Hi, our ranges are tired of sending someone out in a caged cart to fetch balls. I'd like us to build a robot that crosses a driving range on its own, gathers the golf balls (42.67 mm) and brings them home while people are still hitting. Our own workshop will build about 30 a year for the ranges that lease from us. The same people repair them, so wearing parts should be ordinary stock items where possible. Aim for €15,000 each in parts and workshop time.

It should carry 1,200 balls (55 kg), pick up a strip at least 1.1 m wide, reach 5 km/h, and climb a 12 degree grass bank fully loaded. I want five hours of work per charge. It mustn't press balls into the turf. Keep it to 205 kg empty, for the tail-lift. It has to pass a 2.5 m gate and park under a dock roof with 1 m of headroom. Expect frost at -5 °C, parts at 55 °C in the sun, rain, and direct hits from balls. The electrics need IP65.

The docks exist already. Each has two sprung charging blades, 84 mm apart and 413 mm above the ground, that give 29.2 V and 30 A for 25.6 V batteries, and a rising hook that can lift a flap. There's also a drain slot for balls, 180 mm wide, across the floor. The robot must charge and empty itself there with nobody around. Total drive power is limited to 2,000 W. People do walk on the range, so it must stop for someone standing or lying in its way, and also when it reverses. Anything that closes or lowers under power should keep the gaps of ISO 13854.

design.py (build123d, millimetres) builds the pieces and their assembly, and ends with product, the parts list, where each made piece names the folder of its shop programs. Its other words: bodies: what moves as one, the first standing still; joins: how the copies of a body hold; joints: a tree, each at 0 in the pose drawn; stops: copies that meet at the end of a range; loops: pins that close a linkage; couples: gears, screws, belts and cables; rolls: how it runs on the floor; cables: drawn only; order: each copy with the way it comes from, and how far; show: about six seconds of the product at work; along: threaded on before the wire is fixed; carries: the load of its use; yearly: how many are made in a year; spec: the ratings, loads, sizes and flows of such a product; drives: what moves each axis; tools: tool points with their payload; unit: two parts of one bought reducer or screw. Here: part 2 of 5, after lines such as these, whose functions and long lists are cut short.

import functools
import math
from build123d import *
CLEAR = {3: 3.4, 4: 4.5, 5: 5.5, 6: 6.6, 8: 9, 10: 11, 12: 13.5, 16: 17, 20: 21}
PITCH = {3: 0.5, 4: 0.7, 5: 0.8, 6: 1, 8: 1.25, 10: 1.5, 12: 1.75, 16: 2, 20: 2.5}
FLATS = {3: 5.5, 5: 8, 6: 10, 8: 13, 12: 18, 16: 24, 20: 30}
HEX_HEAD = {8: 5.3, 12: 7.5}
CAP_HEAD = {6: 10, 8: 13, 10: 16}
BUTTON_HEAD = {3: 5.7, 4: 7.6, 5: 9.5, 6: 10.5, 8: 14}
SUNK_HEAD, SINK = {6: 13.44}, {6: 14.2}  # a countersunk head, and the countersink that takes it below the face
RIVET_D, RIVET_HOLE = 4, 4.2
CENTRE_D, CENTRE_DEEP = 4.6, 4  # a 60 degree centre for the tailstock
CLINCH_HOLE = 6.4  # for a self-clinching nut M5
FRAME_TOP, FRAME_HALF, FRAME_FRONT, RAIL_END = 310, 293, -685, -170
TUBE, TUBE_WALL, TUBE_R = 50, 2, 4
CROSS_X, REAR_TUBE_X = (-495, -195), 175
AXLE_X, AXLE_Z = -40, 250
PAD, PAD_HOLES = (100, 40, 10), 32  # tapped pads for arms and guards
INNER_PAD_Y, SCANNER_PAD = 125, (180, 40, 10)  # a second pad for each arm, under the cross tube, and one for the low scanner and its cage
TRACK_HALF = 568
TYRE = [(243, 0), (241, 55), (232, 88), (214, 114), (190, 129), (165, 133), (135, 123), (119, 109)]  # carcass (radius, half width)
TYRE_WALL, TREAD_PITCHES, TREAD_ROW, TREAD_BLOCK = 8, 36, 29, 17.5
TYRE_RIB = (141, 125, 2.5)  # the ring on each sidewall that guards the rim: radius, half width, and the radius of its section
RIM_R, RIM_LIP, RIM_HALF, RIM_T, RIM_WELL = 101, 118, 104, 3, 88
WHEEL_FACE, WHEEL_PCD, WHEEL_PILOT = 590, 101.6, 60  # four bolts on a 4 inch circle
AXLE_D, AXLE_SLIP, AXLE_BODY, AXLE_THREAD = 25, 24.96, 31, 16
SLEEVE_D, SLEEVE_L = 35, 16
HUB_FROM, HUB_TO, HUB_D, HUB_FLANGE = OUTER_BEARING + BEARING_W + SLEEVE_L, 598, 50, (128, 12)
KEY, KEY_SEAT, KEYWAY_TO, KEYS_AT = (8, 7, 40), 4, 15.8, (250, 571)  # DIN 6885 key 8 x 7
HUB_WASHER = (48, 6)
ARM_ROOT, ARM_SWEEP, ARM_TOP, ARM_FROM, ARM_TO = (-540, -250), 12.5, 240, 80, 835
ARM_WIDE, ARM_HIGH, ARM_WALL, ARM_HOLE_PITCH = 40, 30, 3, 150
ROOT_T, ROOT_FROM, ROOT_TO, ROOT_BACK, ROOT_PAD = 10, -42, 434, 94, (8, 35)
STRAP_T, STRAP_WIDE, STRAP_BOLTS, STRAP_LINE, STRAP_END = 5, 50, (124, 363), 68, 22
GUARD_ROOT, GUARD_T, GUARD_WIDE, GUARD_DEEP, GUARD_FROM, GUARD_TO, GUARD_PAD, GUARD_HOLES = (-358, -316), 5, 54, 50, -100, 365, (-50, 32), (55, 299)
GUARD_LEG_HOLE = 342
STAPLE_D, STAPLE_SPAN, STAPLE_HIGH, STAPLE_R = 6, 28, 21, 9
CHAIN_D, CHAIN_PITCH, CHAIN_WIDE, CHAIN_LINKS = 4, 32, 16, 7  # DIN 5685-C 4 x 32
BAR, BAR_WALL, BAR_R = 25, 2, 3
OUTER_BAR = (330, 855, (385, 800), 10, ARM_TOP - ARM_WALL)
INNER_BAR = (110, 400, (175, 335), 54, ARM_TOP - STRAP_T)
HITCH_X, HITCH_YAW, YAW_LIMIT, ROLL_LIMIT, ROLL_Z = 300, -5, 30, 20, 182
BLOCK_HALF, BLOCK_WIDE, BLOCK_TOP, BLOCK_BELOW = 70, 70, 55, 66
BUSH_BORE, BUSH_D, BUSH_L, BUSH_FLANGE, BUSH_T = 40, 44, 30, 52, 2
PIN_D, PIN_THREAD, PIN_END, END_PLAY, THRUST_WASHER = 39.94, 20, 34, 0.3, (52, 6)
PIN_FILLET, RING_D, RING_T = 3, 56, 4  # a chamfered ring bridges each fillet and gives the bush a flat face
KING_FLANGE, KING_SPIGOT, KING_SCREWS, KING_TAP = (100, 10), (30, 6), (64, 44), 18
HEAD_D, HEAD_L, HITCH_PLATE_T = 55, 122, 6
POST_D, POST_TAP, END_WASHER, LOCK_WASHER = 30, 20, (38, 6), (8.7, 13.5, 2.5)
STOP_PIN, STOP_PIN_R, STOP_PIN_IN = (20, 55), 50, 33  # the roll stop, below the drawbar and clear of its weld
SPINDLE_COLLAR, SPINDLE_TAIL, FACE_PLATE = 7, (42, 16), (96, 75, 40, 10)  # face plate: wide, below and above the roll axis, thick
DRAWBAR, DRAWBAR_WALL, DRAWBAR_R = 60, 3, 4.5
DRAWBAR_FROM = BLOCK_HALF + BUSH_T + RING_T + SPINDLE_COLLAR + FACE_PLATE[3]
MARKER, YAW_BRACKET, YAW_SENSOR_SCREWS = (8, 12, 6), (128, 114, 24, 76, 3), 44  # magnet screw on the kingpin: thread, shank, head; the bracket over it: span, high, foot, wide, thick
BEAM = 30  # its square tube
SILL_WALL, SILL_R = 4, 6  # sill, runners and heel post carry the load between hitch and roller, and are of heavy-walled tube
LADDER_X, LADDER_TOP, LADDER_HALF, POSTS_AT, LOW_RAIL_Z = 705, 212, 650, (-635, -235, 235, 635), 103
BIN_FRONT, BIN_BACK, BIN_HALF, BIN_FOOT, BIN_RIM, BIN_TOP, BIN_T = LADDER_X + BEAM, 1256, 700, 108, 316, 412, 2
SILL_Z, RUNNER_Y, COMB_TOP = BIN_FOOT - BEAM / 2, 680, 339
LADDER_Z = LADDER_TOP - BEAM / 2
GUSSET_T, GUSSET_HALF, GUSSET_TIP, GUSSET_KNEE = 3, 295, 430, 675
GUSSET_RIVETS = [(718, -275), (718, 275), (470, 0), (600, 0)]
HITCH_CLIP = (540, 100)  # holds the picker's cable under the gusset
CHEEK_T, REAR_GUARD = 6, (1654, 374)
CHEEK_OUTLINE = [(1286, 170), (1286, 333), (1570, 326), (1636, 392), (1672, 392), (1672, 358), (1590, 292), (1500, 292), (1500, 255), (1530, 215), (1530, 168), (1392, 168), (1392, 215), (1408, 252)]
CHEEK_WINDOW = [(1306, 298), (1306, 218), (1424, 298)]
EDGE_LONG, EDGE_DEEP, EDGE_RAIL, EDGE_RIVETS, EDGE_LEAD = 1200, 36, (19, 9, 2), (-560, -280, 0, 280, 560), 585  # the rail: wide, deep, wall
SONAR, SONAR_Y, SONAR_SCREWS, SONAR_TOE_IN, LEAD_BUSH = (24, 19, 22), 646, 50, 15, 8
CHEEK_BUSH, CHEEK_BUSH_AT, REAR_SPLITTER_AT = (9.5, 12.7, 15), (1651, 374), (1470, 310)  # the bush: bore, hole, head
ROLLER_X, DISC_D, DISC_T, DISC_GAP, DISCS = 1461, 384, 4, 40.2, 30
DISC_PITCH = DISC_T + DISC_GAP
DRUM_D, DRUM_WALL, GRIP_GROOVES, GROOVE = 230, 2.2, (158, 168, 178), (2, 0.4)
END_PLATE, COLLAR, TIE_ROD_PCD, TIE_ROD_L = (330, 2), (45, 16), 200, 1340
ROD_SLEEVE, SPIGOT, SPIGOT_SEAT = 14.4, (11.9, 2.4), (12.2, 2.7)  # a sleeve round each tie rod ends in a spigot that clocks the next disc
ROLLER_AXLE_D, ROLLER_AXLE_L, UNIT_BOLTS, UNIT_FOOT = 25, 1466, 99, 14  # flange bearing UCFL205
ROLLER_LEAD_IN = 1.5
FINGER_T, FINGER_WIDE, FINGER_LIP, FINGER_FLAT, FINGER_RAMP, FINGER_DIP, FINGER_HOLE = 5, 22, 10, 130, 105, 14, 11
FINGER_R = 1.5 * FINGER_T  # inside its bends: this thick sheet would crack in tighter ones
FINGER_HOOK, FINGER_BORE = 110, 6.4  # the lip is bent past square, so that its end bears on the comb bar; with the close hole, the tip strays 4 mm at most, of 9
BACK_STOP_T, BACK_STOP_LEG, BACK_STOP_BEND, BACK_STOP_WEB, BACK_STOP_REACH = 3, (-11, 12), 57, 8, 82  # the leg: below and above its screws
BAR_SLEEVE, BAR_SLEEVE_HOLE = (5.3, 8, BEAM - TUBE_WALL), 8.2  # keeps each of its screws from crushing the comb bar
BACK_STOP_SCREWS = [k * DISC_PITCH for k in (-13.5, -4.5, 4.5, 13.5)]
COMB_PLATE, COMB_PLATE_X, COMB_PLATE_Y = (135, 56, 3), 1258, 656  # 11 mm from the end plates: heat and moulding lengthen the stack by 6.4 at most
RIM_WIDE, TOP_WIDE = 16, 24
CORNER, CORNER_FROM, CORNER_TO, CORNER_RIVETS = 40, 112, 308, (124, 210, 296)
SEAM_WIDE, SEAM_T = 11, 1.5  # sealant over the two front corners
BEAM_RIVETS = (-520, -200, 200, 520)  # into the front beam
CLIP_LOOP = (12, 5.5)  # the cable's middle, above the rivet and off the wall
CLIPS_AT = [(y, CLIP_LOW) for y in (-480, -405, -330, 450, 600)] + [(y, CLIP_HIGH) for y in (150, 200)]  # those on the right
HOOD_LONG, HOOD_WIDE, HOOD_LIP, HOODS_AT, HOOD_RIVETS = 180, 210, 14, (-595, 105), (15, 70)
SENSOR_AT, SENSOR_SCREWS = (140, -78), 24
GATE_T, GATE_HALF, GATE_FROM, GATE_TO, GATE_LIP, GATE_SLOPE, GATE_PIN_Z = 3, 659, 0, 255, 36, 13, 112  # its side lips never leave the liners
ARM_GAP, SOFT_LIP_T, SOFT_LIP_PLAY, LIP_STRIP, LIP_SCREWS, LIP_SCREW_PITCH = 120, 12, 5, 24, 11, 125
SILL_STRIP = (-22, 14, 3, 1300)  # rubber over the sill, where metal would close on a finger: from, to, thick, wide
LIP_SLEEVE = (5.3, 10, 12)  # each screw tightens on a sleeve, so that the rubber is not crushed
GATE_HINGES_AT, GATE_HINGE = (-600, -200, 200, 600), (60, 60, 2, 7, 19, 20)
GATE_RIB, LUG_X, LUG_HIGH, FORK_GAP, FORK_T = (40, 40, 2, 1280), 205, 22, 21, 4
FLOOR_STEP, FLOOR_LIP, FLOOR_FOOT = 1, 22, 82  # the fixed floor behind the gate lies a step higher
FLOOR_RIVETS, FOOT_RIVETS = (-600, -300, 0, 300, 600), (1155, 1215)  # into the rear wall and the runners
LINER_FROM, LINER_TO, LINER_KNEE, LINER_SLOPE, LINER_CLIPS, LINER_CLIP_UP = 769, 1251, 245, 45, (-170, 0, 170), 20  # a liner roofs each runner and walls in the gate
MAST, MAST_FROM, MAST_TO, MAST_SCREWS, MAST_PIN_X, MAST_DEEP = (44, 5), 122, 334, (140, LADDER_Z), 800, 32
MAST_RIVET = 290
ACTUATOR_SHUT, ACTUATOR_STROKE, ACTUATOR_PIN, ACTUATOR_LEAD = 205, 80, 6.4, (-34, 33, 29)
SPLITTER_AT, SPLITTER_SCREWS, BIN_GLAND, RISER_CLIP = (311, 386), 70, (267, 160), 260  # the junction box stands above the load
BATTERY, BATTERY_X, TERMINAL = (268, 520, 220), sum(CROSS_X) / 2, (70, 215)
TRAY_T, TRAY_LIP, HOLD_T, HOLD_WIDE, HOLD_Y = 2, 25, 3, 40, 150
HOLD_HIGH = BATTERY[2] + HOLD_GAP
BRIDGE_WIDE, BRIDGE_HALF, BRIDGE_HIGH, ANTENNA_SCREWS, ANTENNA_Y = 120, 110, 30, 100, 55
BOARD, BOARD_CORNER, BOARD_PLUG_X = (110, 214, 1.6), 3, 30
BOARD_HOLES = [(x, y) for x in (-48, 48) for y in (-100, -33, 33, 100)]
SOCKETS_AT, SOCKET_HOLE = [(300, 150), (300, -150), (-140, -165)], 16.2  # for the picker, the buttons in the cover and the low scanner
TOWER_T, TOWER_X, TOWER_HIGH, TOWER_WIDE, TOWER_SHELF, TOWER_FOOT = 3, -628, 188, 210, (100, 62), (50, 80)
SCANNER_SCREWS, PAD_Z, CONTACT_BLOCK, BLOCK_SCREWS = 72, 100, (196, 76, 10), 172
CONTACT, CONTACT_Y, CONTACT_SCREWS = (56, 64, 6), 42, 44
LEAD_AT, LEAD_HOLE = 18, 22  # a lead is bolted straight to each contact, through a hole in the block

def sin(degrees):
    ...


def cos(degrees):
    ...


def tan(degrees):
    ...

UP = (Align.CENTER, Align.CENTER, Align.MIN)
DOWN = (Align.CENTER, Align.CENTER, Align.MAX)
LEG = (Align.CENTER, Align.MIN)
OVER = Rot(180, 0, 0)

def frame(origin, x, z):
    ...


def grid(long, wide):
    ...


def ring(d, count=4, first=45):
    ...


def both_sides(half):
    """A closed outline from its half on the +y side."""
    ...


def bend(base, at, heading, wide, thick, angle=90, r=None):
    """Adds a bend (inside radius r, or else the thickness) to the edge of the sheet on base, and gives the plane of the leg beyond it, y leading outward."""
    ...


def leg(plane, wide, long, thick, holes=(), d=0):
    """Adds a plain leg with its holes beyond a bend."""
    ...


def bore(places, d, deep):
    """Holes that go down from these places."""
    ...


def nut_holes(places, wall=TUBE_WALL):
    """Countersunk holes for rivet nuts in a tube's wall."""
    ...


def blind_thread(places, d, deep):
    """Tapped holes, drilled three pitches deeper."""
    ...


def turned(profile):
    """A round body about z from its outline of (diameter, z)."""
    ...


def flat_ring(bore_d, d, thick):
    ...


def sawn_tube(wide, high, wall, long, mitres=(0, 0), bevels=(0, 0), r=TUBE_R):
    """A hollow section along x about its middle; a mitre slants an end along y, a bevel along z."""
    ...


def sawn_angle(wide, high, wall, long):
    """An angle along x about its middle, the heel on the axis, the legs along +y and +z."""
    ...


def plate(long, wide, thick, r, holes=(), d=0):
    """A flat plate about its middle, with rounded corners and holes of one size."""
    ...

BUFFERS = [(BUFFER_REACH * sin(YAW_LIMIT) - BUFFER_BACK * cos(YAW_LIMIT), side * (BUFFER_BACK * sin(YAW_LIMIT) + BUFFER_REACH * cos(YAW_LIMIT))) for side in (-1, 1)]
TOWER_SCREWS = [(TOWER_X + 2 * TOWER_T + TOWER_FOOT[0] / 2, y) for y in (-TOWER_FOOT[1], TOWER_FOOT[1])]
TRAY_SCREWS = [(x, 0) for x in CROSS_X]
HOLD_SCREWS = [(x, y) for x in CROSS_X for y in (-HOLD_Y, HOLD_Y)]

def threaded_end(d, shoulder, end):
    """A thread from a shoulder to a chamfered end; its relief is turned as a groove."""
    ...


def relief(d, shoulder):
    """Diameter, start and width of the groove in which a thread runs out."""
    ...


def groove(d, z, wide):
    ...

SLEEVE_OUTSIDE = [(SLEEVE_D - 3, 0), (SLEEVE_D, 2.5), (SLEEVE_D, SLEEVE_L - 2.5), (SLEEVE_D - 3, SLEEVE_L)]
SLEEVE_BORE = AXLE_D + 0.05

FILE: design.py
def make_seal_sleeve():
    return turned([(SLEEVE_BORE, 0), *SLEEVE_OUTSIDE, (SLEEVE_BORE, SLEEVE_L)])


HUB_BACK = WHEEL_FACE - HUB_FLANGE[1]
HUB_OUTSIDE = [(HUB_D - 2, HUB_FROM), (HUB_D, HUB_FROM + 1), (HUB_D, HUB_BACK - 3), (HUB_D + 6, HUB_BACK), (HUB_FLANGE[0], HUB_BACK), (HUB_FLANGE[0], WHEEL_FACE),
               (WHEEL_PILOT, WHEEL_FACE), (WHEEL_PILOT, HUB_TO - 1), (WHEEL_PILOT - 2, HUB_TO)]
HUB_INSIDE = [(AXLE_D + 1, HUB_FROM), (AXLE_D, HUB_FROM + 0.5), (AXLE_D, HUB_TO - 0.5), (AXLE_D + 1, HUB_TO)]


def make_wheel_hub():
    with BuildPart() as hub:
        add(turned(HUB_OUTSIDE + HUB_INSIDE[::-1]))
        with Locations((0, 0, HUB_FROM)):
            Box(KEYWAY_TO, KEY[0], HUB_TO - HUB_FROM, align=(Align.MIN, Align.CENTER, Align.MIN), mode=Mode.SUBTRACT)
        bore([(x, y, WHEEL_FACE) for x, y in ring(WHEEL_PCD)], 12, HUB_FLANGE[1])
    return hub.part


def make_end_washer():
    return flat_ring(CLEAR[8], *END_WASHER)


def make_hub_washer():
    return flat_ring(CLEAR[AXLE_THREAD], *HUB_WASHER)


def make_rim():
    half = [(RIM_WELL, 45), (RIM_R, 62), (RIM_R, RIM_HALF), (RIM_LIP - 4, RIM_HALF), (RIM_LIP, RIM_HALF + 5), (RIM_LIP, RIM_HALF + 9),
            (RIM_LIP - 6, RIM_HALF + RIM_T), (RIM_R - RIM_T, RIM_HALF + RIM_T), (RIM_R - RIM_T, 63), (RIM_WELL - RIM_T, 46)]
    face = WHEEL_FACE - TRACK_HALF
    with BuildPart() as rim:
        add(turned([(2 * r, w) for r, w in half] + [(2 * r, -w) for r, w in half[::-1]]))
        add(Pos(0, 0, face) * flat_ring(WHEEL_PILOT + 0.3, 2 * RIM_WELL - 2, RIM_T))
        bore([(x, y, face + RIM_T) for x, y in ring(WHEEL_PCD)], CLEAR[12], RIM_T)
        with Locations(Pos(RIM_WELL + 4, 0, 55) * Rot(0, -35, 0)):  # valve
            Cylinder(4, 30, align=UP)
    return rim.part


def make_tyre():
    """Turf tread: five staggered rows of hexagonal blocks, and zigzag lugs over each shoulder."""
    outside = [(r, -w) for r, w in TYRE[:0:-1]] + TYRE
    inside = [(r - TYRE_WALL * (r > 180), w - math.copysign(TYRE_WALL, w) * (r < 220)) for r, w in outside]
    skin = Edge.make_spline([(r, 0, w) for r, w in TYRE], tangents=[(0, 0, 1), (-1, 0, -1)])
    high, step = AXLE_Z - TYRE[0][0], 360 / TREAD_PITCHES

    def on_skin(run, turn, shape):
        way = skin.tangent_at(run / skin.length)
        return Rot(0, 0, turn) * frame(skin.position_at(run / skin.length), (0, 1, 0), (way.Z, 0, -way.X)) * shape

    def block(corners, top):
        return Solid.extrude(Face(Wire.make_polygon([(x, y, -3) for x, y in corners])), (0, 0, top + 3))

    hexagon = block([(TREAD_BLOCK * 1.15 * sin(a), TREAD_BLOCK * 0.95 * cos(a)) for a in range(0, 360, 60)], high)
    lugs = [block([(-16 + a, -11), (16 + a, -11), (16 - a, 11), (-16 - a, 11)], top) for a, top in ((6, high), (-5, high - 1), (4, high - 3))]
    half = [on_skin(row * TREAD_ROW, row * step / 2, Pos(0, 0, -0.8) * hexagon) for row in (1, 2)] + [on_skin(3 * TREAD_ROW + 22.5 * k, step / 2, lug) for k, lug in enumerate(lugs)]
    pitch = [on_skin(0, 0, hexagon), *half, *[b.mirror(Plane.XY) for b in half]]
    with BuildPart() as tyre:
        with BuildSketch(Plane.XZ):
            with BuildLine():
                Spline(*outside)
                Spline(*inside)
                for side, out, inner in ((-1, outside[0], inside[0]), (1, outside[-1], inside[-1])):
                    Polyline(out, (RIM_LIP - 4, side * RIM_HALF), (RIM_R, side * RIM_HALF), (RIM_R, side * (RIM_HALF - 12)), inner)
            make_face()
            with Locations(*[(TYRE_RIB[0], side * TYRE_RIB[1]) for side in (-1, 1)]):
                Circle(TYRE_RIB[2])
        revolve(axis=Axis.Z, revolution_arc=360)
        add([Rot(0, 0, k * step) * b for k in range(TREAD_PITCHES) for b in pitch])
    return tyre.part


# ======== Sweepers ========
ARM_WAY = (-sin(ARM_SWEEP), -cos(ARM_SWEEP), 0)
ARM = frame((*ARM_ROOT, 0), ARM_WAY, (0, 0, 1))  # of the left arm: x leads outward, y rearward
GUARD = frame((*GUARD_ROOT, 0), ARM_WAY, (0, 0, 1))
PAD_UNDER = FRAME_TOP - TUBE - PAD[2]
STRAP_LONG = STRAP_BOLTS[1] - STRAP_BOLTS[0] + 2 * STRAP_END
CHAIN_SPAN = CHAIN_LINKS * (CHAIN_PITCH - 0.02) - STAPLE_D - 0.04  # from staple to staple


def make_arm():
    """One piece serves both sides, so the spare holes in its leg are the same from either end"""
    with BuildPart() as arm:
        add(sawn_angle(ARM_WIDE, ARM_HIGH, ARM_WALL, ARM_TO - ARM_FROM))
        bore([Pos(k * ARM_HOLE_PITCH, 0, (ARM_HIGH + ARM_WALL) / 2) * Rot(90, 0, 0) for k in (-1, 0, 1)], CLEAR[8], ARM_WALL)
    return arm.part


def make_arm_strap():
    return plate(STRAP_LONG, STRAP_WIDE, STRAP_T, 3, [(x, STRAP_LINE - ARM_WIDE - STRAP_WIDE / 2) for x, _ in grid(STRAP_BOLTS[1] - STRAP_BOLTS[0], 0)], CLEAR[8])


def make_root_plate():
    """Four screws on two pads hold it: they slip at 750 N on the arm's tip, and carry 10 of their 17 kN when a crash folds the arm, which two bolts change."""
    under = lambda x, y: tuple((ARM.inverse() * Pos(x, y)).position)[:2]
    back, end = (ARM * Pos(ARM_FROM + 10, ROOT_BACK)).position.X, PAD[0] / 2 - INNER_PAD_Y
    with BuildPart() as root:
        with BuildSketch() as outline:
            Polygon((ROOT_FROM, 0), (ARM_FROM - 2, 0), (ARM_FROM - 2, ARM_WIDE + 1), (ROOT_TO, ARM_WIDE + 1), (ROOT_TO, ROOT_BACK), (ARM_FROM + 10, ROOT_BACK),
                    under(back, end), under(CROSS_X[0] - PAD[1] / 2, end), align=None)
            fillet(outline.vertices().group_by(Axis.X)[-1].sort_by(Axis.Y)[-1], 12)
            fillet(outline.vertices().filter_by(lambda v: v.Y < ARM_WIDE + 2), 4)
            with Locations(*[(x, STRAP_LINE) for x in STRAP_BOLTS], *[(ROOT_PAD[0] + x, ROOT_PAD[1]) for x in (-PAD_HOLES, PAD_HOLES)],
                           *[under(CROSS_X[0], y - INNER_PAD_Y) for y in (-PAD_HOLES, PAD_HOLES)]):
                Circle(CLEAR[8] / 2, mode=Mode.SUBTRACT)
        extrude(amount=ROOT_T)
    return root.part


def make_left_tyre_guard():
    with BuildPart() as guard:
        with BuildSketch() as top:
            with Locations((GUARD_FROM, 2 * GUARD_T)):
                Rectangle(GUARD_TO - GUARD_FROM, GUARD_WIDE - 2 * GUARD_T, align=Align.MIN)
            fillet(top.vertices().group_by(Axis.Y)[-1], 16)
            with Locations(*[(x, GUARD_PAD[1]) for x in (GUARD_PAD[0] - PAD_HOLES, GUARD_PAD[0] + PAD_HOLES, *GUARD_HOLES)]):
                Circle(CLEAR[8] / 2, mode=Mode.SUBTRACT)
        extrude(amount=GUARD_T)
        long = GUARD_TO - GUARD_FROM
        leg(bend(Plane.XY, (GUARD_FROM + long / 2, 2 * GUARD_T), -90, long, GUARD_T, -90), long, GUARD_DEEP - 2 * GUARD_T, GUARD_T,
            [(GUARD_FROM + long / 2 - GUARD_LEG_HOLE, GUARD_DEEP / 2 - GUARD_T)], CLEAR[8])
    return guard.part


def make_right_tyre_guard():
    with BuildPart() as guard:
        add(mirror(make_left_tyre_guard(), Plane.XZ, mode=Mode.PRIVATE))
    return guard.part


def make_outer_bar():
    return sawn_tube(BAR, BAR, BAR_WALL, OUTER_BAR[1] - OUTER_BAR[0], r=BAR_R)


def make_inner_bar():
    return sawn_tube(BAR, BAR, BAR_WALL, INNER_BAR[1] - INNER_BAR[0], r=BAR_R)


def make_staple():
    with BuildPart() as staple:
        with BuildLine(Plane.XZ):
            FilletPolyline((-STAPLE_SPAN / 2, 0), (-STAPLE_SPAN / 2, STAPLE_HIGH), (STAPLE_SPAN / 2, STAPLE_HIGH), (STAPLE_SPAN / 2, 0), radius=STAPLE_R)
        with BuildSketch():
            with Locations((-STAPLE_SPAN / 2, 0)):
                Circle(STAPLE_D / 2)
        sweep()
    return staple.part


def trail(bar):
    """How far a bar that lies on the grass trails behind its upper staples, and the slant of its taut chains."""
    slant = math.degrees(math.acos((bar[4] - BAR - 2 * STAPLE_HIGH) / CHAIN_SPAN))
    return CHAIN_SPAN * sin(slant), slant


# ======== Hitch ========
def pin_outline(start, long):
    """A hitch pin's journal and thread from its shoulder."""
    end = start + RING_T + long + 2 * BUSH_T + END_PLAY
    return [(PIN_D, start), (PIN_D, end - 1), (PIN_D - 2, end), *threaded_end(PIN_THREAD, end, end + PIN_END)]


KING_OUTLINE = [(KING_SPIGOT[0] - 1.05, -KING_SPIGOT[1]), (KING_SPIGOT[0] - 0.05, 0.5 - KING_SPIGOT[1]), (KING_SPIGOT[0] - 0.05, 0), (KING_FLANGE[0], 0), KING_FLANGE, *pin_outline(KING_FLANGE[1], HEAD_L)]
TAIL_END = -SPINDLE_COLLAR - SPINDLE_TAIL[1]
SPINDLE_OUTLINE = [(SPINDLE_TAIL[0] - 2, TAIL_END), (SPINDLE_TAIL[0], TAIL_END + 1), (SPINDLE_TAIL[0], -SPINDLE_COLLAR), (RING_D, -SPINDLE_COLLAR), (RING_D, 0), *pin_outline(0, 2 * BLOCK_HALF)]
RING_INSIDE = [(BUSH_BORE + 0.1 + 2 * PIN_FILLET, 0), (BUSH_BORE + 0.1, PIN_FILLET), (BUSH_BORE + 0.1, RING_T)]
MARKER_TAP = MARKER[1] + 2


def hitch_pin(outline):
    with BuildPart() as pin:
        add(turned([(0, outline[0][1]), *outline, (CENTRE_D, outline[-1][1]), (0, outline[-1][1] - CENTRE_DEEP)]))
        fillet(pin.edges().filter_by(GeomType.CIRCLE).filter_by(lambda e: abs(2 * e.radius - PIN_D) < 0.01).sort_by(Axis.Z)[0], PIN_FILLET)
        groove(*relief(PIN_THREAD, outline[-1][1] - PIN_END))
    return pin.part


def make_kingpin():
    with BuildPart() as pin:
        add(hitch_pin(KING_OUTLINE))
        bore([(x, y, KING_FLANGE[1]) for x, y in grid(*KING_SCREWS)], CLEAR[10], KING_FLANGE[1])
        blind_thread([(0, 0, KING_OUTLINE[-1][1])], MARKER[0], MARKER_TAP)
    return pin.part


def make_roll_spindle():
    """Welded to both sides of the face plate; its tail stands free inside the drawbar."""
    return hitch_pin(SPINDLE_OUTLINE)


def make_shoulder_ring():
    return turned([(RING_D, RING_T), (RING_D, 0), *RING_INSIDE])


def make_hitch_block():
    """Drawn about the point where the yaw and roll axes cross."""
    ends = [frame((end * BLOCK_HALF, 0, 0), (0, 1, 0), (end, 0, 0)) for end in (-1, 1)]
    with BuildPart() as block:
        with Locations((0, 0, BLOCK_TOP)):
            Box(2 * BLOCK_HALF, BLOCK_WIDE, BLOCK_TOP + BLOCK_BELOW, align=DOWN)
        bore(ends[:1], BUSH_D, 2 * BLOCK_HALF)
        bore([(0, 0, BLOCK_TOP)], KING_SPIGOT[0], KING_SPIGOT[1] + 1)
        chamfer(block.edges().filter_by(GeomType.CIRCLE).filter_by(lambda e: abs(e.arc_center.X) > BLOCK_HALF - 1 or e.arc_center.Z > BLOCK_TOP - 1), 0.5)
        blind_thread([(x, y, BLOCK_TOP) for x, y in grid(*KING_SCREWS)], 10, KING_TAP)
        bore([ends[1] * Pos(0, -STOP_PIN_R)], STOP_PIN[0], STOP_PIN_IN + 2)
    return block.part


def make_thrust_washer():
    return flat_ring(CLEAR[PIN_THREAD], *THRUST_WASHER)


def make_face_plate():
    """The ends of its curved slot are the roll stops."""
    wide, below, above, thick = FACE_PLATE
    swing = ROLL_LIMIT - math.degrees(0.2 / STOP_PIN_R)
    with BuildPart() as face:
        with BuildSketch() as outline:
            with Locations((0, -below)):
                Rectangle(wide, below + above, align=LEG)
            fillet(outline.vertices().group_by(Axis.Y)[-1], 10)
            fillet(outline.vertices().group_by(Axis.Y)[0], 30)
            Circle(SPINDLE_TAIL[0] / 2 + 0.2, mode=Mode.SUBTRACT)
            SlotArc(CenterArc((0, 0), STOP_PIN_R, 270 - swing, 2 * swing, mode=Mode.PRIVATE), STOP_PIN[0] + 0.4, mode=Mode.SUBTRACT)
        extrude(amount=thick)
    return face.part


# ======== Mounts of the electrics ========
HOLD_SPAN = CROSS_X[1] - CROSS_X[0]


def make_battery_tray():
    long, flat = HOLD_SPAN + 30, BATTERY[1] - 2 * TRAY_T + 5
    with BuildPart() as tray:
        with BuildSketch() as floor:
            Rectangle(long, flat)
            fillet(floor.vertices(), 5)
            with Locations(*[(x - BATTERY_X, y) for x, y in TRAY_SCREWS + HOLD_SCREWS]):
                Circle(CLEAR[6] / 2, mode=Mode.SUBTRACT)
        extrude(amount=TRAY_T)
        for side in (-1, 1):
            leg(bend(Plane.XY, (0, side * flat / 2), side * 90, BATTERY[0], TRAY_T), BATTERY[0], TRAY_LIP, TRAY_T)
    return tray.part


def hat(span, high, foot, wide, thick, top_holes=(), top_d=0, foot_holes=(), foot_d=0):
    """A top-hat strap along x, span and high inside; the underside of its top lies on z = 0."""
    with BuildPart() as strap:
        with BuildSketch():
            Rectangle(span - 2 * thick, wide)
            if top_holes:
                with Locations(*top_holes):
                    Circle(top_d / 2, mode=Mode.SUBTRACT)
        extrude(amount=thick)
        for end in (-1, 1):
            wall = bend(Plane.XY, (end * (span / 2 - thick), 0), 90 - end * 90, wide, thick, -90)
            leg(wall, wide, high - 3 * thick, thick)
            leg(bend(wall, (0, high - 3 * thick), 90, wide, thick), wide, foot, thick, foot_holes, foot_d)
    return strap.part


def make_battery_strap():
    span = BATTERY[0] + 3
    return hat(span, HOLD_HIGH, 22, HOLD_WIDE, HOLD_T, foot_holes=[(0, (HOLD_SPAN - span) / 2 - 2 * HOLD_T)], foot_d=CLEAR[6])


def make_antenna_bridge():
    return hat(2 * BRIDGE_HALF, BRIDGE_HIGH, HOLD_Y - BRIDGE_HALF, BRIDGE_WIDE, HOLD_T, grid(2 * ANTENNA_Y, ANTENNA_SCREWS), CLINCH_HOLE)


YAW_SENSOR_HOLES = [(x, BUFFERS[0][0]) for x, _ in grid(YAW_SENSOR_SCREWS, 0)]


def make_yaw_bracket():
    """Stands on the two stop posts and holds the angle sensor over the kingpin."""
    span, *_, thick = YAW_BRACKET
    return hat(*YAW_BRACKET, YAW_SENSOR_HOLES, CLINCH_HOLE, [(0, BUFFERS[1][1] - span / 2 - 2 * thick)], CLEAR[8])


def make_nose_tower():
    """Carries the scanner on its shelf and the charging contacts on its face."""
    low, high = 2 * TOWER_T, TOWER_HIGH - 2 * TOWER_T
    with BuildPart() as tower:
        with BuildSketch():
            Polygon(*[(y, x) for x, y in both_sides([(low, TOWER_WIDE / 2), (PAD_Z + 45, TOWER_WIDE / 2), (high - 10, TOWER_SHELF[0] / 2), (high, TOWER_SHELF[0] / 2)])][::-1], align=None)
            with Locations((0, PAD_Z)):
                RectangleRounded(2 * (CONTACT_Y + LEAD_AT) + LEAD_HOLE + 4, CONTACT[1] + 4, 8, mode=Mode.SUBTRACT)
                with Locations(*grid(BLOCK_SCREWS, 0)):
                    Circle(CLINCH_HOLE / 2, mode=Mode.SUBTRACT)
        extrude(amount=TOWER_T)
        leg(bend(Plane.XY, (0, low), -90, TOWER_WIDE, TOWER_T), TOWER_WIDE, TOWER_FOOT[0], TOWER_T, [(y, TOWER_FOOT[0] / 2) for _, y in TOWER_SCREWS], CLEAR[5])
        leg(bend(Plane.XY, (0, high), 90, TOWER_SHELF[0], TOWER_T), *TOWER_SHELF, TOWER_T, [(x, TOWER_SHELF[1] / 2) for x, _ in grid(SCANNER_SCREWS, 0)], CLINCH_HOLE)
    return tower.part


def make_contact_block():
    with BuildPart() as block:
        add(plate(*CONTACT_BLOCK, 6, grid(2 * CONTACT_Y, CONTACT_SCREWS), CLEAR[6]))
        bore([(x, y, CONTACT_BLOCK[2]) for x, y in grid(BLOCK_SCREWS, 0)], CLEAR[5], CONTACT_BLOCK[2])
        bore([(x, y, CONTACT_BLOCK[2]) for x, y in grid(2 * (CONTACT_Y + LEAD_AT), 0)], LEAD_HOLE, CONTACT_BLOCK[2])
    return block.part


CONTACT_HOLES = [*grid(0, CONTACT_SCREWS), (LEAD_AT, 0)]


def make_charging_contact():
    """Its screws lie below the face, so that the dock's sprung blade meets only copper."""
    with BuildPart() as contact:
        add(plate(*CONTACT, 5))
        with Locations(*[(x, y, CONTACT[2]) for x, y in CONTACT_HOLES]):
            CounterSinkHole(CLEAR[6] / 2, SINK[6] / 2, counter_sink_angle=90)
    return contact.part


def make_controller_board():
    return plate(*BOARD, BOARD_CORNER, BOARD_HOLES, 3.2)


# ======== Picker frame ========
PICKER = Pos(HITCH_X, 0, 0) * Rot(0, 0, HITCH_YAW)
ACROSS = Rot(0, 0, 90)  # lays a tube across the robot; its +y then faces forward
UPRIGHT = Rot(0, -90, 0)  # stands a tube up; its +z then faces forward
POST_LONG = LADDER_TOP - BIN_FOOT
POST_Z = SILL_Z - BEAM / 2 + POST_LONG / 2
REAR_POST_LONG = COMB_TOP - BEAM - BIN_FOOT
REAR_X = BIN_BACK + BEAM / 2
OUTSIDE = RUNNER_Y + BEAM / 2
LOW_RAIL_LONG = POSTS_AT[3] - POSTS_AT[2] - BEAM
RUNNER_LONG = BIN_BACK - BIN_FRONT + BEAM / 2
DRAWBAR_LONG = LADDER_X - DRAWBAR_FROM
FINGERS_AT = [(k - (DISCS - 2) / 2) * DISC_PITCH for k in range(DISCS - 1)]
FINGER_X = BIN_BACK + FINGER_R * sin(FINGER_HOOK) + FINGER_LIP * cos(FINGER_HOOK)
RUNNER_X = BIN_BACK + BEAM - RUNNER_LONG / 2
LINER_X, LINER_HALF = (LINER_FROM + LINER_TO) / 2, RUNNER_Y - BEAM / 2 - BIN_T
LINER_RIVETS = [2 * LINER_X - x for x in FOOT_RIVETS]  # at its rear end a liner shares the floor's
HINGE_RIVETS = [y + k * GATE_HINGE[5] for y in GATE_HINGES_AT for k in (-1, 1)]


def make_drawbar():
    with BuildPart() as bar:
        add(sawn_tube(DRAWBAR, DRAWBAR, DRAWBAR_WALL, DRAWBAR_LONG, r=DRAWBAR_R))
        bore([(x - DRAWBAR_FROM - DRAWBAR_LONG / 2, 0, DRAWBAR / 2) for x, _ in GUSSET_RIVETS[2:]], RIVET_HOLE, DRAWBAR_WALL)
    return bar.part


def make_front_beam():
    with BuildPart() as beam:
        add(sawn_tube(BEAM, BEAM, TUBE_WALL, 2 * LADDER_HALF))
        bore([(y, LADDER_X + BEAM / 2 - x, BEAM / 2) for x, y in GUSSET_RIVETS[:2]], RIVET_HOLE, TUBE_WALL)
        bore([Pos(y, -BEAM / 2) * Rot(90, 0, 0) for y in BEAM_RIVETS], RIVET_HOLE, TUBE_WALL)
        nut_holes([Pos(0, -BEAM / 2) * Rot(90, 0, 0)])
    return beam.part


def make_front_post():
    return sawn_tube(BEAM, BEAM, TUBE_WALL, POST_LONG)


def make_heel_post():
    with BuildPart() as post:
        add(sawn_tube(DRAWBAR, BEAM, SILL_WALL, POST_LONG, r=SILL_R))
        nut_holes([Pos(MAST_SCREWS[0] - POST_Z, 0, -BEAM / 2) * OVER], SILL_WALL)
    return post.part


def make_low_rail():
    return sawn_tube(BEAM, BEAM, TUBE_WALL, LOW_RAIL_LONG)


def make_sill():
    with BuildPart() as sill:
        add(sawn_tube(BEAM, BEAM, SILL_WALL, 2 * RUNNER_Y, mitres=(-45, 45), r=SILL_R))
        bore([Pos(y, -BEAM / 2, GATE_PIN_Z - GATE_HINGE[4] - SILL_Z) * Rot(90, 0, 0) for y in HINGE_RIVETS], RIVET_HOLE, SILL_WALL)
    return sill.part


def make_runner():
    with BuildPart() as runner:
        add(sawn_tube(BEAM, BEAM, SILL_WALL, RUNNER_LONG, mitres=(45, 0), r=SILL_R))
        bore([Pos(x - RUNNER_X, BEAM / 2) * Rot(-90, 0, 0) for x in (*LINER_RIVETS, *FOOT_RIVETS)], RIVET_HOLE, SILL_WALL)
    return runner.part


def make_rear_post():
    with BuildPart() as post:
        add(sawn_tube(BEAM, BEAM, TUBE_WALL, REAR_POST_LONG))
        bore([(z - BIN_FOOT - REAR_POST_LONG / 2, 0, BEAM / 2) for z in CORNER_RIVETS], RIVET_HOLE, TUBE_WALL)
    return post.part


def make_comb_bar():
    with BuildPart() as bar:
        add(sawn_tube(BEAM, BEAM, TUBE_WALL, 2 * OUTSIDE))
        nut_holes([(y, REAR_X - FINGER_X - FINGER_HOLE, BEAM / 2) for y in FINGERS_AT])
        for side, d in ((1, CLEAR[5]), (-1, BAR_SLEEVE_HOLE)):
            bore([Pos(y, side * BEAM / 2) * Rot(-side * 90, 0, 0) for y in BACK_STOP_SCREWS], d, TUBE_WALL)
    return bar.part


def make_comb_plate():
    with BuildPart() as side:
        with BuildSketch() as outline:
            Rectangle(*COMB_PLATE[:2], align=Align.MIN)
            fillet(outline.vertices().group_by(Axis.Y)[-1], 8)
        extrude(amount=COMB_PLATE[2])
    return side.part


def make_roller_cheek():
    """Arm, brace and bearing hanger in one; the roller's axle goes up into its slot."""
    with BuildPart() as cheek:
        with BuildSketch() as outline:
            Polygon(*CHEEK_OUTLINE[::-1], align=None)
            Polygon(*CHEEK_WINDOW, align=None, mode=Mode.SUBTRACT)
            fillet(outline.vertices().filter_by(lambda v: v.X > CHEEK_OUTLINE[0][0]), 6)
            with Locations((ROLLER_X, DISC_D / 2 - DISC_D / 8)):
                SlotCenterToCenter(DISC_D / 4, ROLLER_AXLE_D + 5, rotation=90, mode=Mode.SUBTRACT)
            with Locations(*[(ROLLER_X + x, DISC_D / 2) for x, _ in grid(UNIT_BOLTS, 0)]):
                Circle(CLEAR[12] / 2, mode=Mode.SUBTRACT)
        extrude(amount=CHEEK_T)
        bore([(*CHEEK_BUSH_AT, CHEEK_T)], CHEEK_BUSH[1], CHEEK_T)
        bore([(REAR_SPLITTER_AT[0] + x, REAR_SPLITTER_AT[1], CHEEK_T) for x, _ in grid(SPLITTER_SCREWS, 0)], CLEAR[4], CHEEK_T)
    return cheek.part


SONAR_NUTS = [side * SONAR_Y + y for side in (-1, 1) for y, _ in grid(SONAR_SCREWS, 0)]
GUARD_LEADS = (-SONAR_Y, EDGE_LEAD, SONAR_Y)


def make_rear_guard():
    back = lambda places: [Pos(y, -BAR / 2) * Rot(90, 0, 0) for y in places]
    with BuildPart() as guard:
        add(sawn_tube(BAR, BAR, BAR_WALL, 2 * (OUTSIDE - CHEEK_T), r=BAR_R))
        bore(back(EDGE_RIVETS), RIVET_HOLE, BAR_WALL)
        bore(back(GUARD_LEADS), LEAD_BUSH, BAR_WALL)
        nut_holes(back(SONAR_NUTS))
    return guard.part


def make_gusset():
    with BuildPart() as gusset:
        with BuildSketch() as outline:
            Polygon(*both_sides([(GUSSET_TIP, DRAWBAR / 2), (GUSSET_KNEE, GUSSET_HALF), (BIN_FRONT - 2, GUSSET_HALF)]), align=None)
            fillet(outline.vertices(), 6)
            with Locations(*GUSSET_RIVETS, HITCH_CLIP):
                Circle(RIVET_HOLE / 2, mode=Mode.SUBTRACT)
        extrude(amount=GUSSET_T)
    return gusset.part


# ======== Roller and comb ========
def make_end_disc():
    with BuildPart() as disc:
        add(flat_ring(ROLLER_AXLE_D + 0.4, DISC_D, DISC_T))
        bore([(x, y, DISC_T) for x, y in ring(TIE_ROD_PCD)], SPIGOT_SEAT[0], DISC_T)
    return disc.part


DISC_DRAFT = 2 * DISC_GAP * tan(0.5)
SPIGOT_END = DISC_PITCH + SPIGOT[1]


def rod_way():
    """The seat for the last disc's spigot, and the bore that leads a tie rod on."""
    d, deep = SPIGOT_SEAT
    return turned([(0, 0), (d + 1, 0), (d, 0.5), (d, deep), (CLEAR[8] + DISC_DRAFT + 0.1, deep), (CLEAR[8], SPIGOT_END), (0, SPIGOT_END)])

def make_disc():
    """Moulded with the drum that spaces it from the next, with four sleeves for the tie rods, and with grooves that grip the ball."""
    draft, (wide, deep) = DISC_DRAFT, GROOVE
    inside = DRUM_D - 2 * DRUM_WALL
    with BuildPart() as disc:
        add(flat_ring(ROLLER_AXLE_D + 0.4, DISC_D, DISC_T))
        add(turned([(inside, DISC_T), (DRUM_D, DISC_T), (DRUM_D - draft, DISC_PITCH), (inside + draft, DISC_PITCH)]))
        fillet(disc.edges().filter_by(GeomType.CIRCLE).filter_by(lambda e: abs(e.arc_center.Z - DISC_T) < 0.01 and inside - 1 < 2 * e.radius < DRUM_D + 1), 0.8)
        with BuildSketch(Plane.XZ):
            for r in GRIP_GROOVES:
                Polygon((r - wide / 2, 0), (r + wide / 2, 0), (r, deep), align=None)
                Polygon((r + wide / 2, DISC_T), (r - wide / 2, DISC_T), (r, DISC_T - deep), align=None)
        revolve(axis=Axis.Z, mode=Mode.SUBTRACT)
        with Locations(*ring(TIE_ROD_PCD)):
            add(turned([(0, DISC_T), (ROD_SLEEVE, DISC_T), (ROD_SLEEVE - draft, DISC_PITCH), (SPIGOT[0], DISC_PITCH), (SPIGOT[0], SPIGOT_END - 0.5), (SPIGOT[0] - 1, SPIGOT_END), (0, SPIGOT_END)]))
            add(rod_way(), mode=Mode.SUBTRACT)
    return disc.part


def make_end_plate():
    with BuildPart() as end:
        add(flat_ring(ROLLER_AXLE_D + 0.4, *END_PLATE))
        bore([(x, y, END_PLATE[1]) for x, y in ring(TIE_ROD_PCD)], CLEAR[8], END_PLATE[1])
    return end.part


COLLAR_OUTSIDE = [(COLLAR[0], 0), (COLLAR[0], COLLAR[1] - 1), (COLLAR[0] - 2, COLLAR[1])]
COLLAR_BORE, COLLAR_SCREW = ROLLER_AXLE_D + 0.2, frame((COLLAR[0] / 2, 0, 10), (0, 1, 0), (1, 0, 0))


def make_roller_collar():
    with BuildPart() as collar:
        add(turned([(COLLAR_BORE, 0), *COLLAR_OUTSIDE, (COLLAR_BORE, COLLAR[1])]))
        bore([COLLAR_SCREW], 6, COLLAR[0] / 2)
    return collar.part


def make_roller_axle():
    with BuildPart() as axle:
        Cylinder(ROLLER_AXLE_D / 2, ROLLER_AXLE_L)
        chamfer(axle.edges().filter_by(GeomType.CIRCLE), ROLLER_LEAD_IN)
    return axle.part


def make_finger():
    """Its lip hooks over the comb bar and keeps it straight; its ramp dips under the balls."""
    with BuildPart() as finger:
        with BuildSketch():
            Rectangle(FINGER_FLAT, FINGER_WIDE, align=(Align.MIN, Align.CENTER))
            with Locations((FINGER_HOLE, 0)):
                Circle(FINGER_BORE / 2, mode=Mode.SUBTRACT)
        extrude(amount=FINGER_T)
        leg(bend(Plane.XY, (0, 0), 180, FINGER_WIDE, FINGER_T, -FINGER_HOOK, FINGER_R), FINGER_WIDE, FINGER_LIP, FINGER_T)
        with BuildSketch(bend(Plane.XY, (FINGER_FLAT, 0), 0, FINGER_WIDE, FINGER_T, -FINGER_DIP, FINGER_R)) as ramp:
            Rectangle(FINGER_WIDE, FINGER_RAMP, align=LEG)
            fillet(ramp.vertices().group_by(Axis.Y)[-1], 8)
        extrude(amount=FINGER_T)
    return finger.part


def make_back_stop():
    """A comb under the fingers. When the robot backs, a ball in the discs meets a tooth square on and slips there, before it can wedge between finger and drum."""
    long, (low, high) = 2 * FINGERS_AT[-1] + FINGER_WIDE, BACK_STOP_LEG
    with BuildPart() as comb:
        with BuildSketch():
            with Locations((0, low)):
                Rectangle(long, high - low, align=LEG)
            with Locations(*[(y, 0) for y in BACK_STOP_SCREWS]):
                Circle(CLEAR[5] / 2, mode=Mode.SUBTRACT)
        extrude(amount=BACK_STOP_T)
        with BuildSketch(bend(Plane.XY, (0, low), -90, long, BACK_STOP_T, BACK_STOP_BEND)) as teeth:
            Rectangle(long, BACK_STOP_REACH, align=LEG)
            with Locations(*[(y + DISC_PITCH / 2, BACK_STOP_WEB) for y in FINGERS_AT[:-1]]):
                Rectangle(DISC_PITCH - FINGER_WIDE, BACK_STOP_REACH, align=LEG, mode=Mode.SUBTRACT)
            fillet(teeth.vertices().filter_by(lambda v: v.Y > 1), 4)
        extrude(amount=BACK_STOP_T)
    return comb.part


# ======== Bin and gate: each wall is drawn on its outer or inner face, y up from the grass ========
FRONT_WALL = frame((BIN_FRONT, 0, 0), (0, 1, 0), (1, 0, 0))
REAR_WALL = frame((BIN_BACK, 0, 0), (0, -1, 0), (-1, 0, 0))
SIDE_WALL = frame(((BIN_FRONT + BIN_BACK) / 2, BIN_T - BIN_HALF, 0), (1, 0, 0), (0, -1, 0))
SIDE_LONG = BIN_BACK - BIN_FRONT - 2 * BIN_T
CORNER_HOLE = BIN_HALF - BIN_T - RUNNER_Y  # from the heel
END_RIVETS = [(y, z) for y in (-RUNNER_Y, RUNNER_Y) for z in CORNER_RIVETS]
SIDE_RIVETS = [(x, z) for x, _ in grid(SIDE_LONG - 2 * CORNER_HOLE, 0) for z in CORNER_RIVETS]
HOOD_RIVETS_AT = [y + k * HOOD_RIVETS[1] for y in HOODS_AT for k in (-1, 1)]
GATE_PIN = Pos(BIN_FRONT + BEAM + GATE_HINGE[3] / 2, 0, GATE_PIN_Z)
GATE = GATE_PIN * Rot(0, -GATE_SLOPE, 0) * Pos(0, 0, GATE_HINGE[3] / 2)
LUG_PIN = (GATE * Pos(LUG_X, 0, GATE_T + LUG_HIGH)).position
MAST_PIN = Vector(MAST_PIN_X, 0, LUG_PIN.Z + math.sqrt(ACTUATOR_SHUT ** 2 - (LUG_PIN.X - MAST_PIN_X) ** 2))
MAST_FACE = BIN_FRONT + BIN_T + MAST[1]
BIN_FLOOR = GATE * Pos(GATE_TO + ARM_GAP + 2 * BIN_T, 0, GATE_T + FLOOR_STEP - BIN_T)
FLOOR_LONG = (BIN_BACK - 3 * BIN_T - (BIN_FLOOR * Pos(0, 0, -BIN_T)).position.X) / cos(GATE_SLOPE)
FLOOR_RIVET_Z = (BIN_FLOOR * Pos(FLOOR_LONG, 0, -BIN_T)).position.Z - FLOOR_LIP / 2
LINER = frame((LINER_X, -LINER_HALF, 0), (1, 0, 0), (0, -1, 0))
LINER_ROOF = Pos(0, LINER_KNEE, 2 * BIN_T) * Rot(LINER_SLOPE, 0, 0) * Pos(0, 0, -2 * BIN_T)
SOFT_LIP_WIDE, SOFT_LIP_LONG = 2 * (GATE_HALF - GATE_T), LIP_STRIP + ARM_GAP - SOFT_LIP_PLAY
LIP_HOLES = [(0, (k - (LIP_SCREWS - 1) / 2) * LIP_SCREW_PITCH) for k in range(LIP_SCREWS)]


def gate_angle(actuator):
    """At the hinge, between the two pins of an actuator of this length."""
    a, b = (MAST_PIN - GATE_PIN.position).length, (LUG_PIN - GATE_PIN.position).length
    return math.degrees(math.acos((a * a + b * b - actuator ** 2) / (2 * a * b)))


GATE_SWING = math.floor(gate_angle(ACTUATOR_SHUT + ACTUATOR_STROKE) - gate_angle(ACTUATOR_SHUT))  # the actuator's end switches bound it
RISER = Pos(BIN_GLAND[0] + CLIP_LOOP[0], RISER_CLIP) * Rot(0, 0, 90)


def bin_wall(long, top, holes, rim_long, rim_wide, rim_holes=()):
    """holes: (places, diameter) for each size."""
    with BuildPart() as wall:
        with BuildSketch():
            with Locations((0, BIN_FOOT)):
                Rectangle(long, top - 2 * BIN_T - BIN_FOOT, align=LEG)
            for places, d in holes:
                with Locations(*places):
                    Circle(d / 2, mode=Mode.SUBTRACT)
        extrude(amount=BIN_T)
        leg(bend(Plane.XY, (0, top - 2 * BIN_T), 90, rim_long, BIN_T), rim_long, rim_wide - 2 * BIN_T, BIN_T, rim_holes, RIVET_HOLE)
    return wall.part


def make_front_wall():
    holes = [(END_RIVETS + CLIPS_AT + [(y, LADDER_Z) for y in BEAM_RIVETS] + [(0, MAST_RIVET), RISER.position], RIVET_HOLE), ([(0, z) for z in MAST_SCREWS], CLEAR[6]),
             ([(SPLITTER_AT[0] + y, SPLITTER_AT[1]) for y, _ in grid(SPLITTER_SCREWS, 0)], CLEAR[4]), ([BIN_GLAND], SOCKET_HOLE)]
    return bin_wall(2 * BIN_HALF, BIN_TOP, holes, 2 * BIN_HALF, TOP_WIDE, [(y, HOOD_RIVETS[0] - 2 * BIN_T) for y in HOOD_RIVETS_AT])


def make_rear_wall():
    holes = [(END_RIVETS + [(y, FLOOR_RIVET_Z) for y in FLOOR_RIVETS], RIVET_HOLE)]
    return bin_wall(2 * BIN_HALF, BIN_RIM, holes, 2 * (BIN_HALF - BIN_T - 1), RIM_WIDE)


def make_side_wall():
    return bin_wall(SIDE_LONG, BIN_RIM, [(SIDE_RIVETS, RIVET_HOLE)], SIDE_LONG, RIM_WIDE)


CORNER_Z = (CORNER_FROM + CORNER_TO) / 2


def make_corner_angle():
    with BuildPart() as corner:
        add(sawn_angle(CORNER, CORNER, BIN_T, CORNER_TO - CORNER_FROM))
        bore([(z - CORNER_Z, CORNER_HOLE, BIN_T) for z in CORNER_RIVETS], RIVET_HOLE, BIN_T)
        bore([Pos(z - CORNER_Z, BIN_T, CORNER_HOLE) * Rot(-90, 0, 0) for z in CORNER_RIVETS], RIVET_HOLE, BIN_T)
    return corner.part


def make_corner_seam():
    """Sealant, smoothed over a corner of the bin; drawn along x, the two walls leading away along +y and +z."""
    with BuildPart() as seam:
        with BuildSketch(Plane.YZ) as bead:
            Polygon((0, 0), (0, SEAM_WIDE), (-SEAM_T / 3, SEAM_WIDE), (-SEAM_T, -SEAM_T), (SEAM_WIDE, -SEAM_T / 3), (SEAM_WIDE, 0), align=None)
            fillet(bead.vertices().sort_by(Axis.X)[0], 2 * SEAM_T)
        extrude(amount=(CORNER_TO - CORNER_FROM) / 2, both=True)
    return seam.part


def make_hood():
    """Turns thrown balls down into the bin and shelters a level sensor."""
    flat, long = HOOD_WIDE - 4 * BIN_T, HOOD_LONG - TOP_WIDE - 8
    with BuildPart() as hood:
        with BuildSketch() as top:
            Rectangle(HOOD_LONG, flat, align=(Align.MIN, Align.CENTER))
            fillet(top.vertices(), 3)
            with Locations(*[(HOOD_RIVETS[0], k * HOOD_RIVETS[1]) for k in (-1, 1)]):
                Circle(RIVET_HOLE / 2, mode=Mode.SUBTRACT)
            with Locations(*[(SENSOR_AT[0] + x, SENSOR_AT[1]) for x, _ in grid(SENSOR_SCREWS, 0)]):
                Circle(CLEAR[4] / 2, mode=Mode.SUBTRACT)
        extrude(amount=BIN_T)
        for side in (-1, 1):
            leg(bend(Plane.XY, (HOOD_LONG - 4 - long / 2, side * flat / 2), side * 90, long, BIN_T, -90), long, HOOD_LIP - 2 * BIN_T, BIN_T)
    return hood.part


def make_side_liner():
    """A plain wall beside the gate's whole swing, and a roof that sheds balls inward; the roof's edge leans on the corner angles."""
    long, eaves = LINER_TO - LINER_FROM, (LINER_ROOF * Pos(0, 0, BIN_T)).position.Z
    with BuildPart() as liner:
        with BuildSketch():
            with Locations((0, FLOOR_FOOT)):
                Rectangle(long, LINER_KNEE - FLOOR_FOOT, align=LEG)
            with Locations(*[(x - LINER_X, SILL_Z) for x in (*LINER_RIVETS, *FOOT_RIVETS)]):
                Circle(RIVET_HOLE / 2, mode=Mode.SUBTRACT)
        extrude(amount=BIN_T)
        leg(bend(Plane.XY, (0, LINER_KNEE), 90, long, BIN_T, LINER_SLOPE), long, (BIN_HALF - 2 * BIN_T - LINER_HALF - eaves) / sin(LINER_SLOPE), BIN_T,
            [(x, LINER_CLIP_UP) for x in LINER_CLIPS], RIVET_HOLE)
    return liner.part


def make_bin_floor():
    """The fixed part of the sloping floor; x leads rearward. Its front lip is a beam, and its ends stand on the runners."""
    half = LINER_HALF - 2 * BIN_T
    wide, foot_long = 2 * (half - 3 * BIN_T), FLOOR_LONG - 4 * BIN_T
    with BuildPart() as floor:
        with BuildSketch():
            Rectangle(FLOOR_LONG, 2 * half, align=(Align.MIN, Align.CENTER))
        extrude(amount=BIN_T)
        leg(bend(Plane.XY, (0, 0), 180, wide, BIN_T, -90), wide, FLOOR_LIP, BIN_T)
        leg(bend(Plane.XY, (FLOOR_LONG, 0), 0, wide, BIN_T, -90 - GATE_SLOPE), wide, FLOOR_LIP, BIN_T, [(y, FLOOR_LIP / 2) for y in FLOOR_RIVETS], RIVET_HOLE)
        for side in (-1, 1):
            foot = bend(Plane.XY, (FLOOR_LONG / 2, side * half), side * 90, foot_long, BIN_T, -90)
            on_foot = lambda x, z: tuple(((BIN_FLOOR * foot.location).inverse() * Pos(x, 0, z)).position)[:2]
            ends = [(BIN_FLOOR * foot.location * Pos(u, 0)).position.X for u in (foot_long / 2, -foot_long / 2)]
            with BuildSketch(foot) as outline:
                Polygon((-foot_long / 2, 0), (foot_long / 2, 0), *[on_foot(x, FLOOR_FOOT) for x in ends], align=None)
                fillet(outline.vertices().filter_by(lambda v: v.Y > 1), 5)
                with Locations(*[on_foot(x, SILL_Z) for x in FOOT_RIVETS]):
                    Circle(RIVET_HOLE / 2, mode=Mode.SUBTRACT)
            extrude(amount=BIN_T, dir=foot.z_dir)
    return floor.part


def make_gate():
    """The front of the sloping floor; x leads rearward from the hinge line. A rubber strip carries it on over the sill, so that no ball stays there."""
    flat, long = 2 * (GATE_HALF - 2 * GATE_T), GATE_TO - GATE_FROM
    with BuildPart() as gate:
        with BuildSketch():
            with Locations((GATE_FROM, 0)):
                Rectangle(long, flat, align=(Align.MIN, Align.CENTER))
            with Locations(*[(GATE_HINGE[4], y) for y in HINGE_RIVETS]):
                Circle(RIVET_HOLE / 2, mode=Mode.SUBTRACT)
            with Locations(*[(GATE_TO - LIP_STRIP / 2, y) for _, y in LIP_HOLES]):
                Circle(CLEAR[5] / 2, mode=Mode.SUBTRACT)
        extrude(amount=GATE_T)
        for side in (-1, 1):
            leg(bend(Plane.XY, (GATE_TO / 2, side * flat / 2), side * 90, GATE_TO, GATE_T), GATE_TO, GATE_LIP - GATE_T, GATE_T)
    return gate.part


def make_soft_lip():
    """Clamped under the gate's rear edge, so that the balls leave over no step; drawn about its row of screws."""
    with BuildPart() as lip:
        with Locations(((SOFT_LIP_LONG - LIP_STRIP) / 2, 0)):
            add(plate(SOFT_LIP_LONG, SOFT_LIP_WIDE, SOFT_LIP_T, 3))
        bore([(x, y, SOFT_LIP_T) for x, y in LIP_HOLES], LIP_SLEEVE[1], SOFT_LIP_T)
    return lip.part


def make_sill_strip():
    """Glued on the gate in front of its hinge rivets; stiff enough for a ball to roll off, soft enough for a finger."""
    start, end, thick, wide = SILL_STRIP
    return plate(end - start, wide, thick, 1)


def make_lip_strip():
    return plate(LIP_STRIP, SOFT_LIP_WIDE, GATE_T, 3, LIP_HOLES, CLEAR[5])


def make_gate_rib():
    return sawn_tube(*GATE_RIB, r=BAR_R)


def make_gate_lug():
    with BuildPart() as lug:
        with BuildSketch() as outline:
            Polygon((-25, 0), (25, 0), (9, LUG_HIGH + 11), (-9, LUG_HIGH + 11), align=None)
            fillet(outline.vertices().group_by(Axis.Y)[-1], 10)
            with Locations((0, LUG_HIGH)):
                Circle(6.3 / 2, mode=Mode.SUBTRACT)
        extrude(amount=FORK_T)
    return lug.part


def make_mast_back():
    middle = (MAST_FROM + MAST_TO) / 2
    with BuildPart() as back:
        add(plate(MAST[0], MAST_TO - MAST_FROM, MAST[1], 4, [(0, z - middle) for z in MAST_SCREWS], CLEAR[6]))
        bore([(0, MAST_RIVET - middle, MAST[1])], RIVET_HOLE, MAST[1])
    return back.part


def make_mast_cheek():
    """Drawn about the actuator's upper pin."""
    back, low, top = MAST_FACE - MAST_PIN.X, MAST_FROM + 6 - MAST_PIN.Z, MAST_TO - 4 - MAST_PIN.Z
    with BuildPart() as cheek:
        with BuildSketch() as outline:
            Polygon((back, low), (back + 8, low), (back + MAST_DEEP, MAST_SCREWS[1] - MAST_PIN.Z), (back + MAST_DEEP, -26), (15, -3), (8, 13), (back, top), align=None)
            fillet(outline.vertices().filter_by(lambda v: v.X > back + 10), 8)
            Circle(6.3 / 2, mode=Mode.SUBTRACT)
        extrude(amount=FORK_T)
    return cheek.part


# ======== Standard parts ========
def shank(d, long):
    return turned([(0, 0), (0, -long), (d - 1.2 * PITCH[d], -long), (d, 0.6 * PITCH[d] - long), (d, 0)])


def hexagon(flats, high):
    with BuildPart() as body:
        with BuildSketch():
            RegularPolygon(flats / 2, 6, major_radius=False)
        extrude(amount=high)
        edge = 0.06 * flats
        add(turned([(0, 0), (1.16 * flats, 0), (1.16 * flats, high - edge), (0.98 * flats, high), (0, high)]), mode=Mode.INTERSECT)
    return body.part


def socket(flats, top, deep):
    with BuildSketch(Plane.XY.offset(top)) as key:
        RegularPolygon(flats / 2, 6, major_radius=False)
    extrude(key.sketch, amount=-deep, mode=Mode.SUBTRACT)


@functools.cache
def make_hex_bolt(d, long):
    with BuildPart() as bolt:
        add([shank(d, long), hexagon(FLATS[d], HEX_HEAD[d])])
    return bolt.part


@functools.cache
def make_cap_screw(d, long):
    with BuildPart() as screw:
        add([shank(d, long), turned([(0, 0), (CAP_HEAD[d], 0), (CAP_HEAD[d], 0.9 * d), (CAP_HEAD[d] - 0.2 * d, d), (0, d)])])
        socket(round(0.8 * d), d, 0.55 * d)
    return screw.part


@functools.cache
def make_button_screw(d, long):
    r, high = BUTTON_HEAD[d] / 2, 0.55 * d
    with BuildPart() as screw:
        with BuildSketch(Plane.XZ):
            with BuildLine():
                Polyline((0.42 * d, high), (0, high), (0, 0), (r, 0), (r, 0.15 * high))
                RadiusArc((r, 0.15 * high), (0.42 * d, high), -1.2 * r)
            make_face()
        revolve(axis=Axis.Z)
        add(shank(d, long))
        socket(0.62 * d, high, 0.6 * high)
    return screw.part
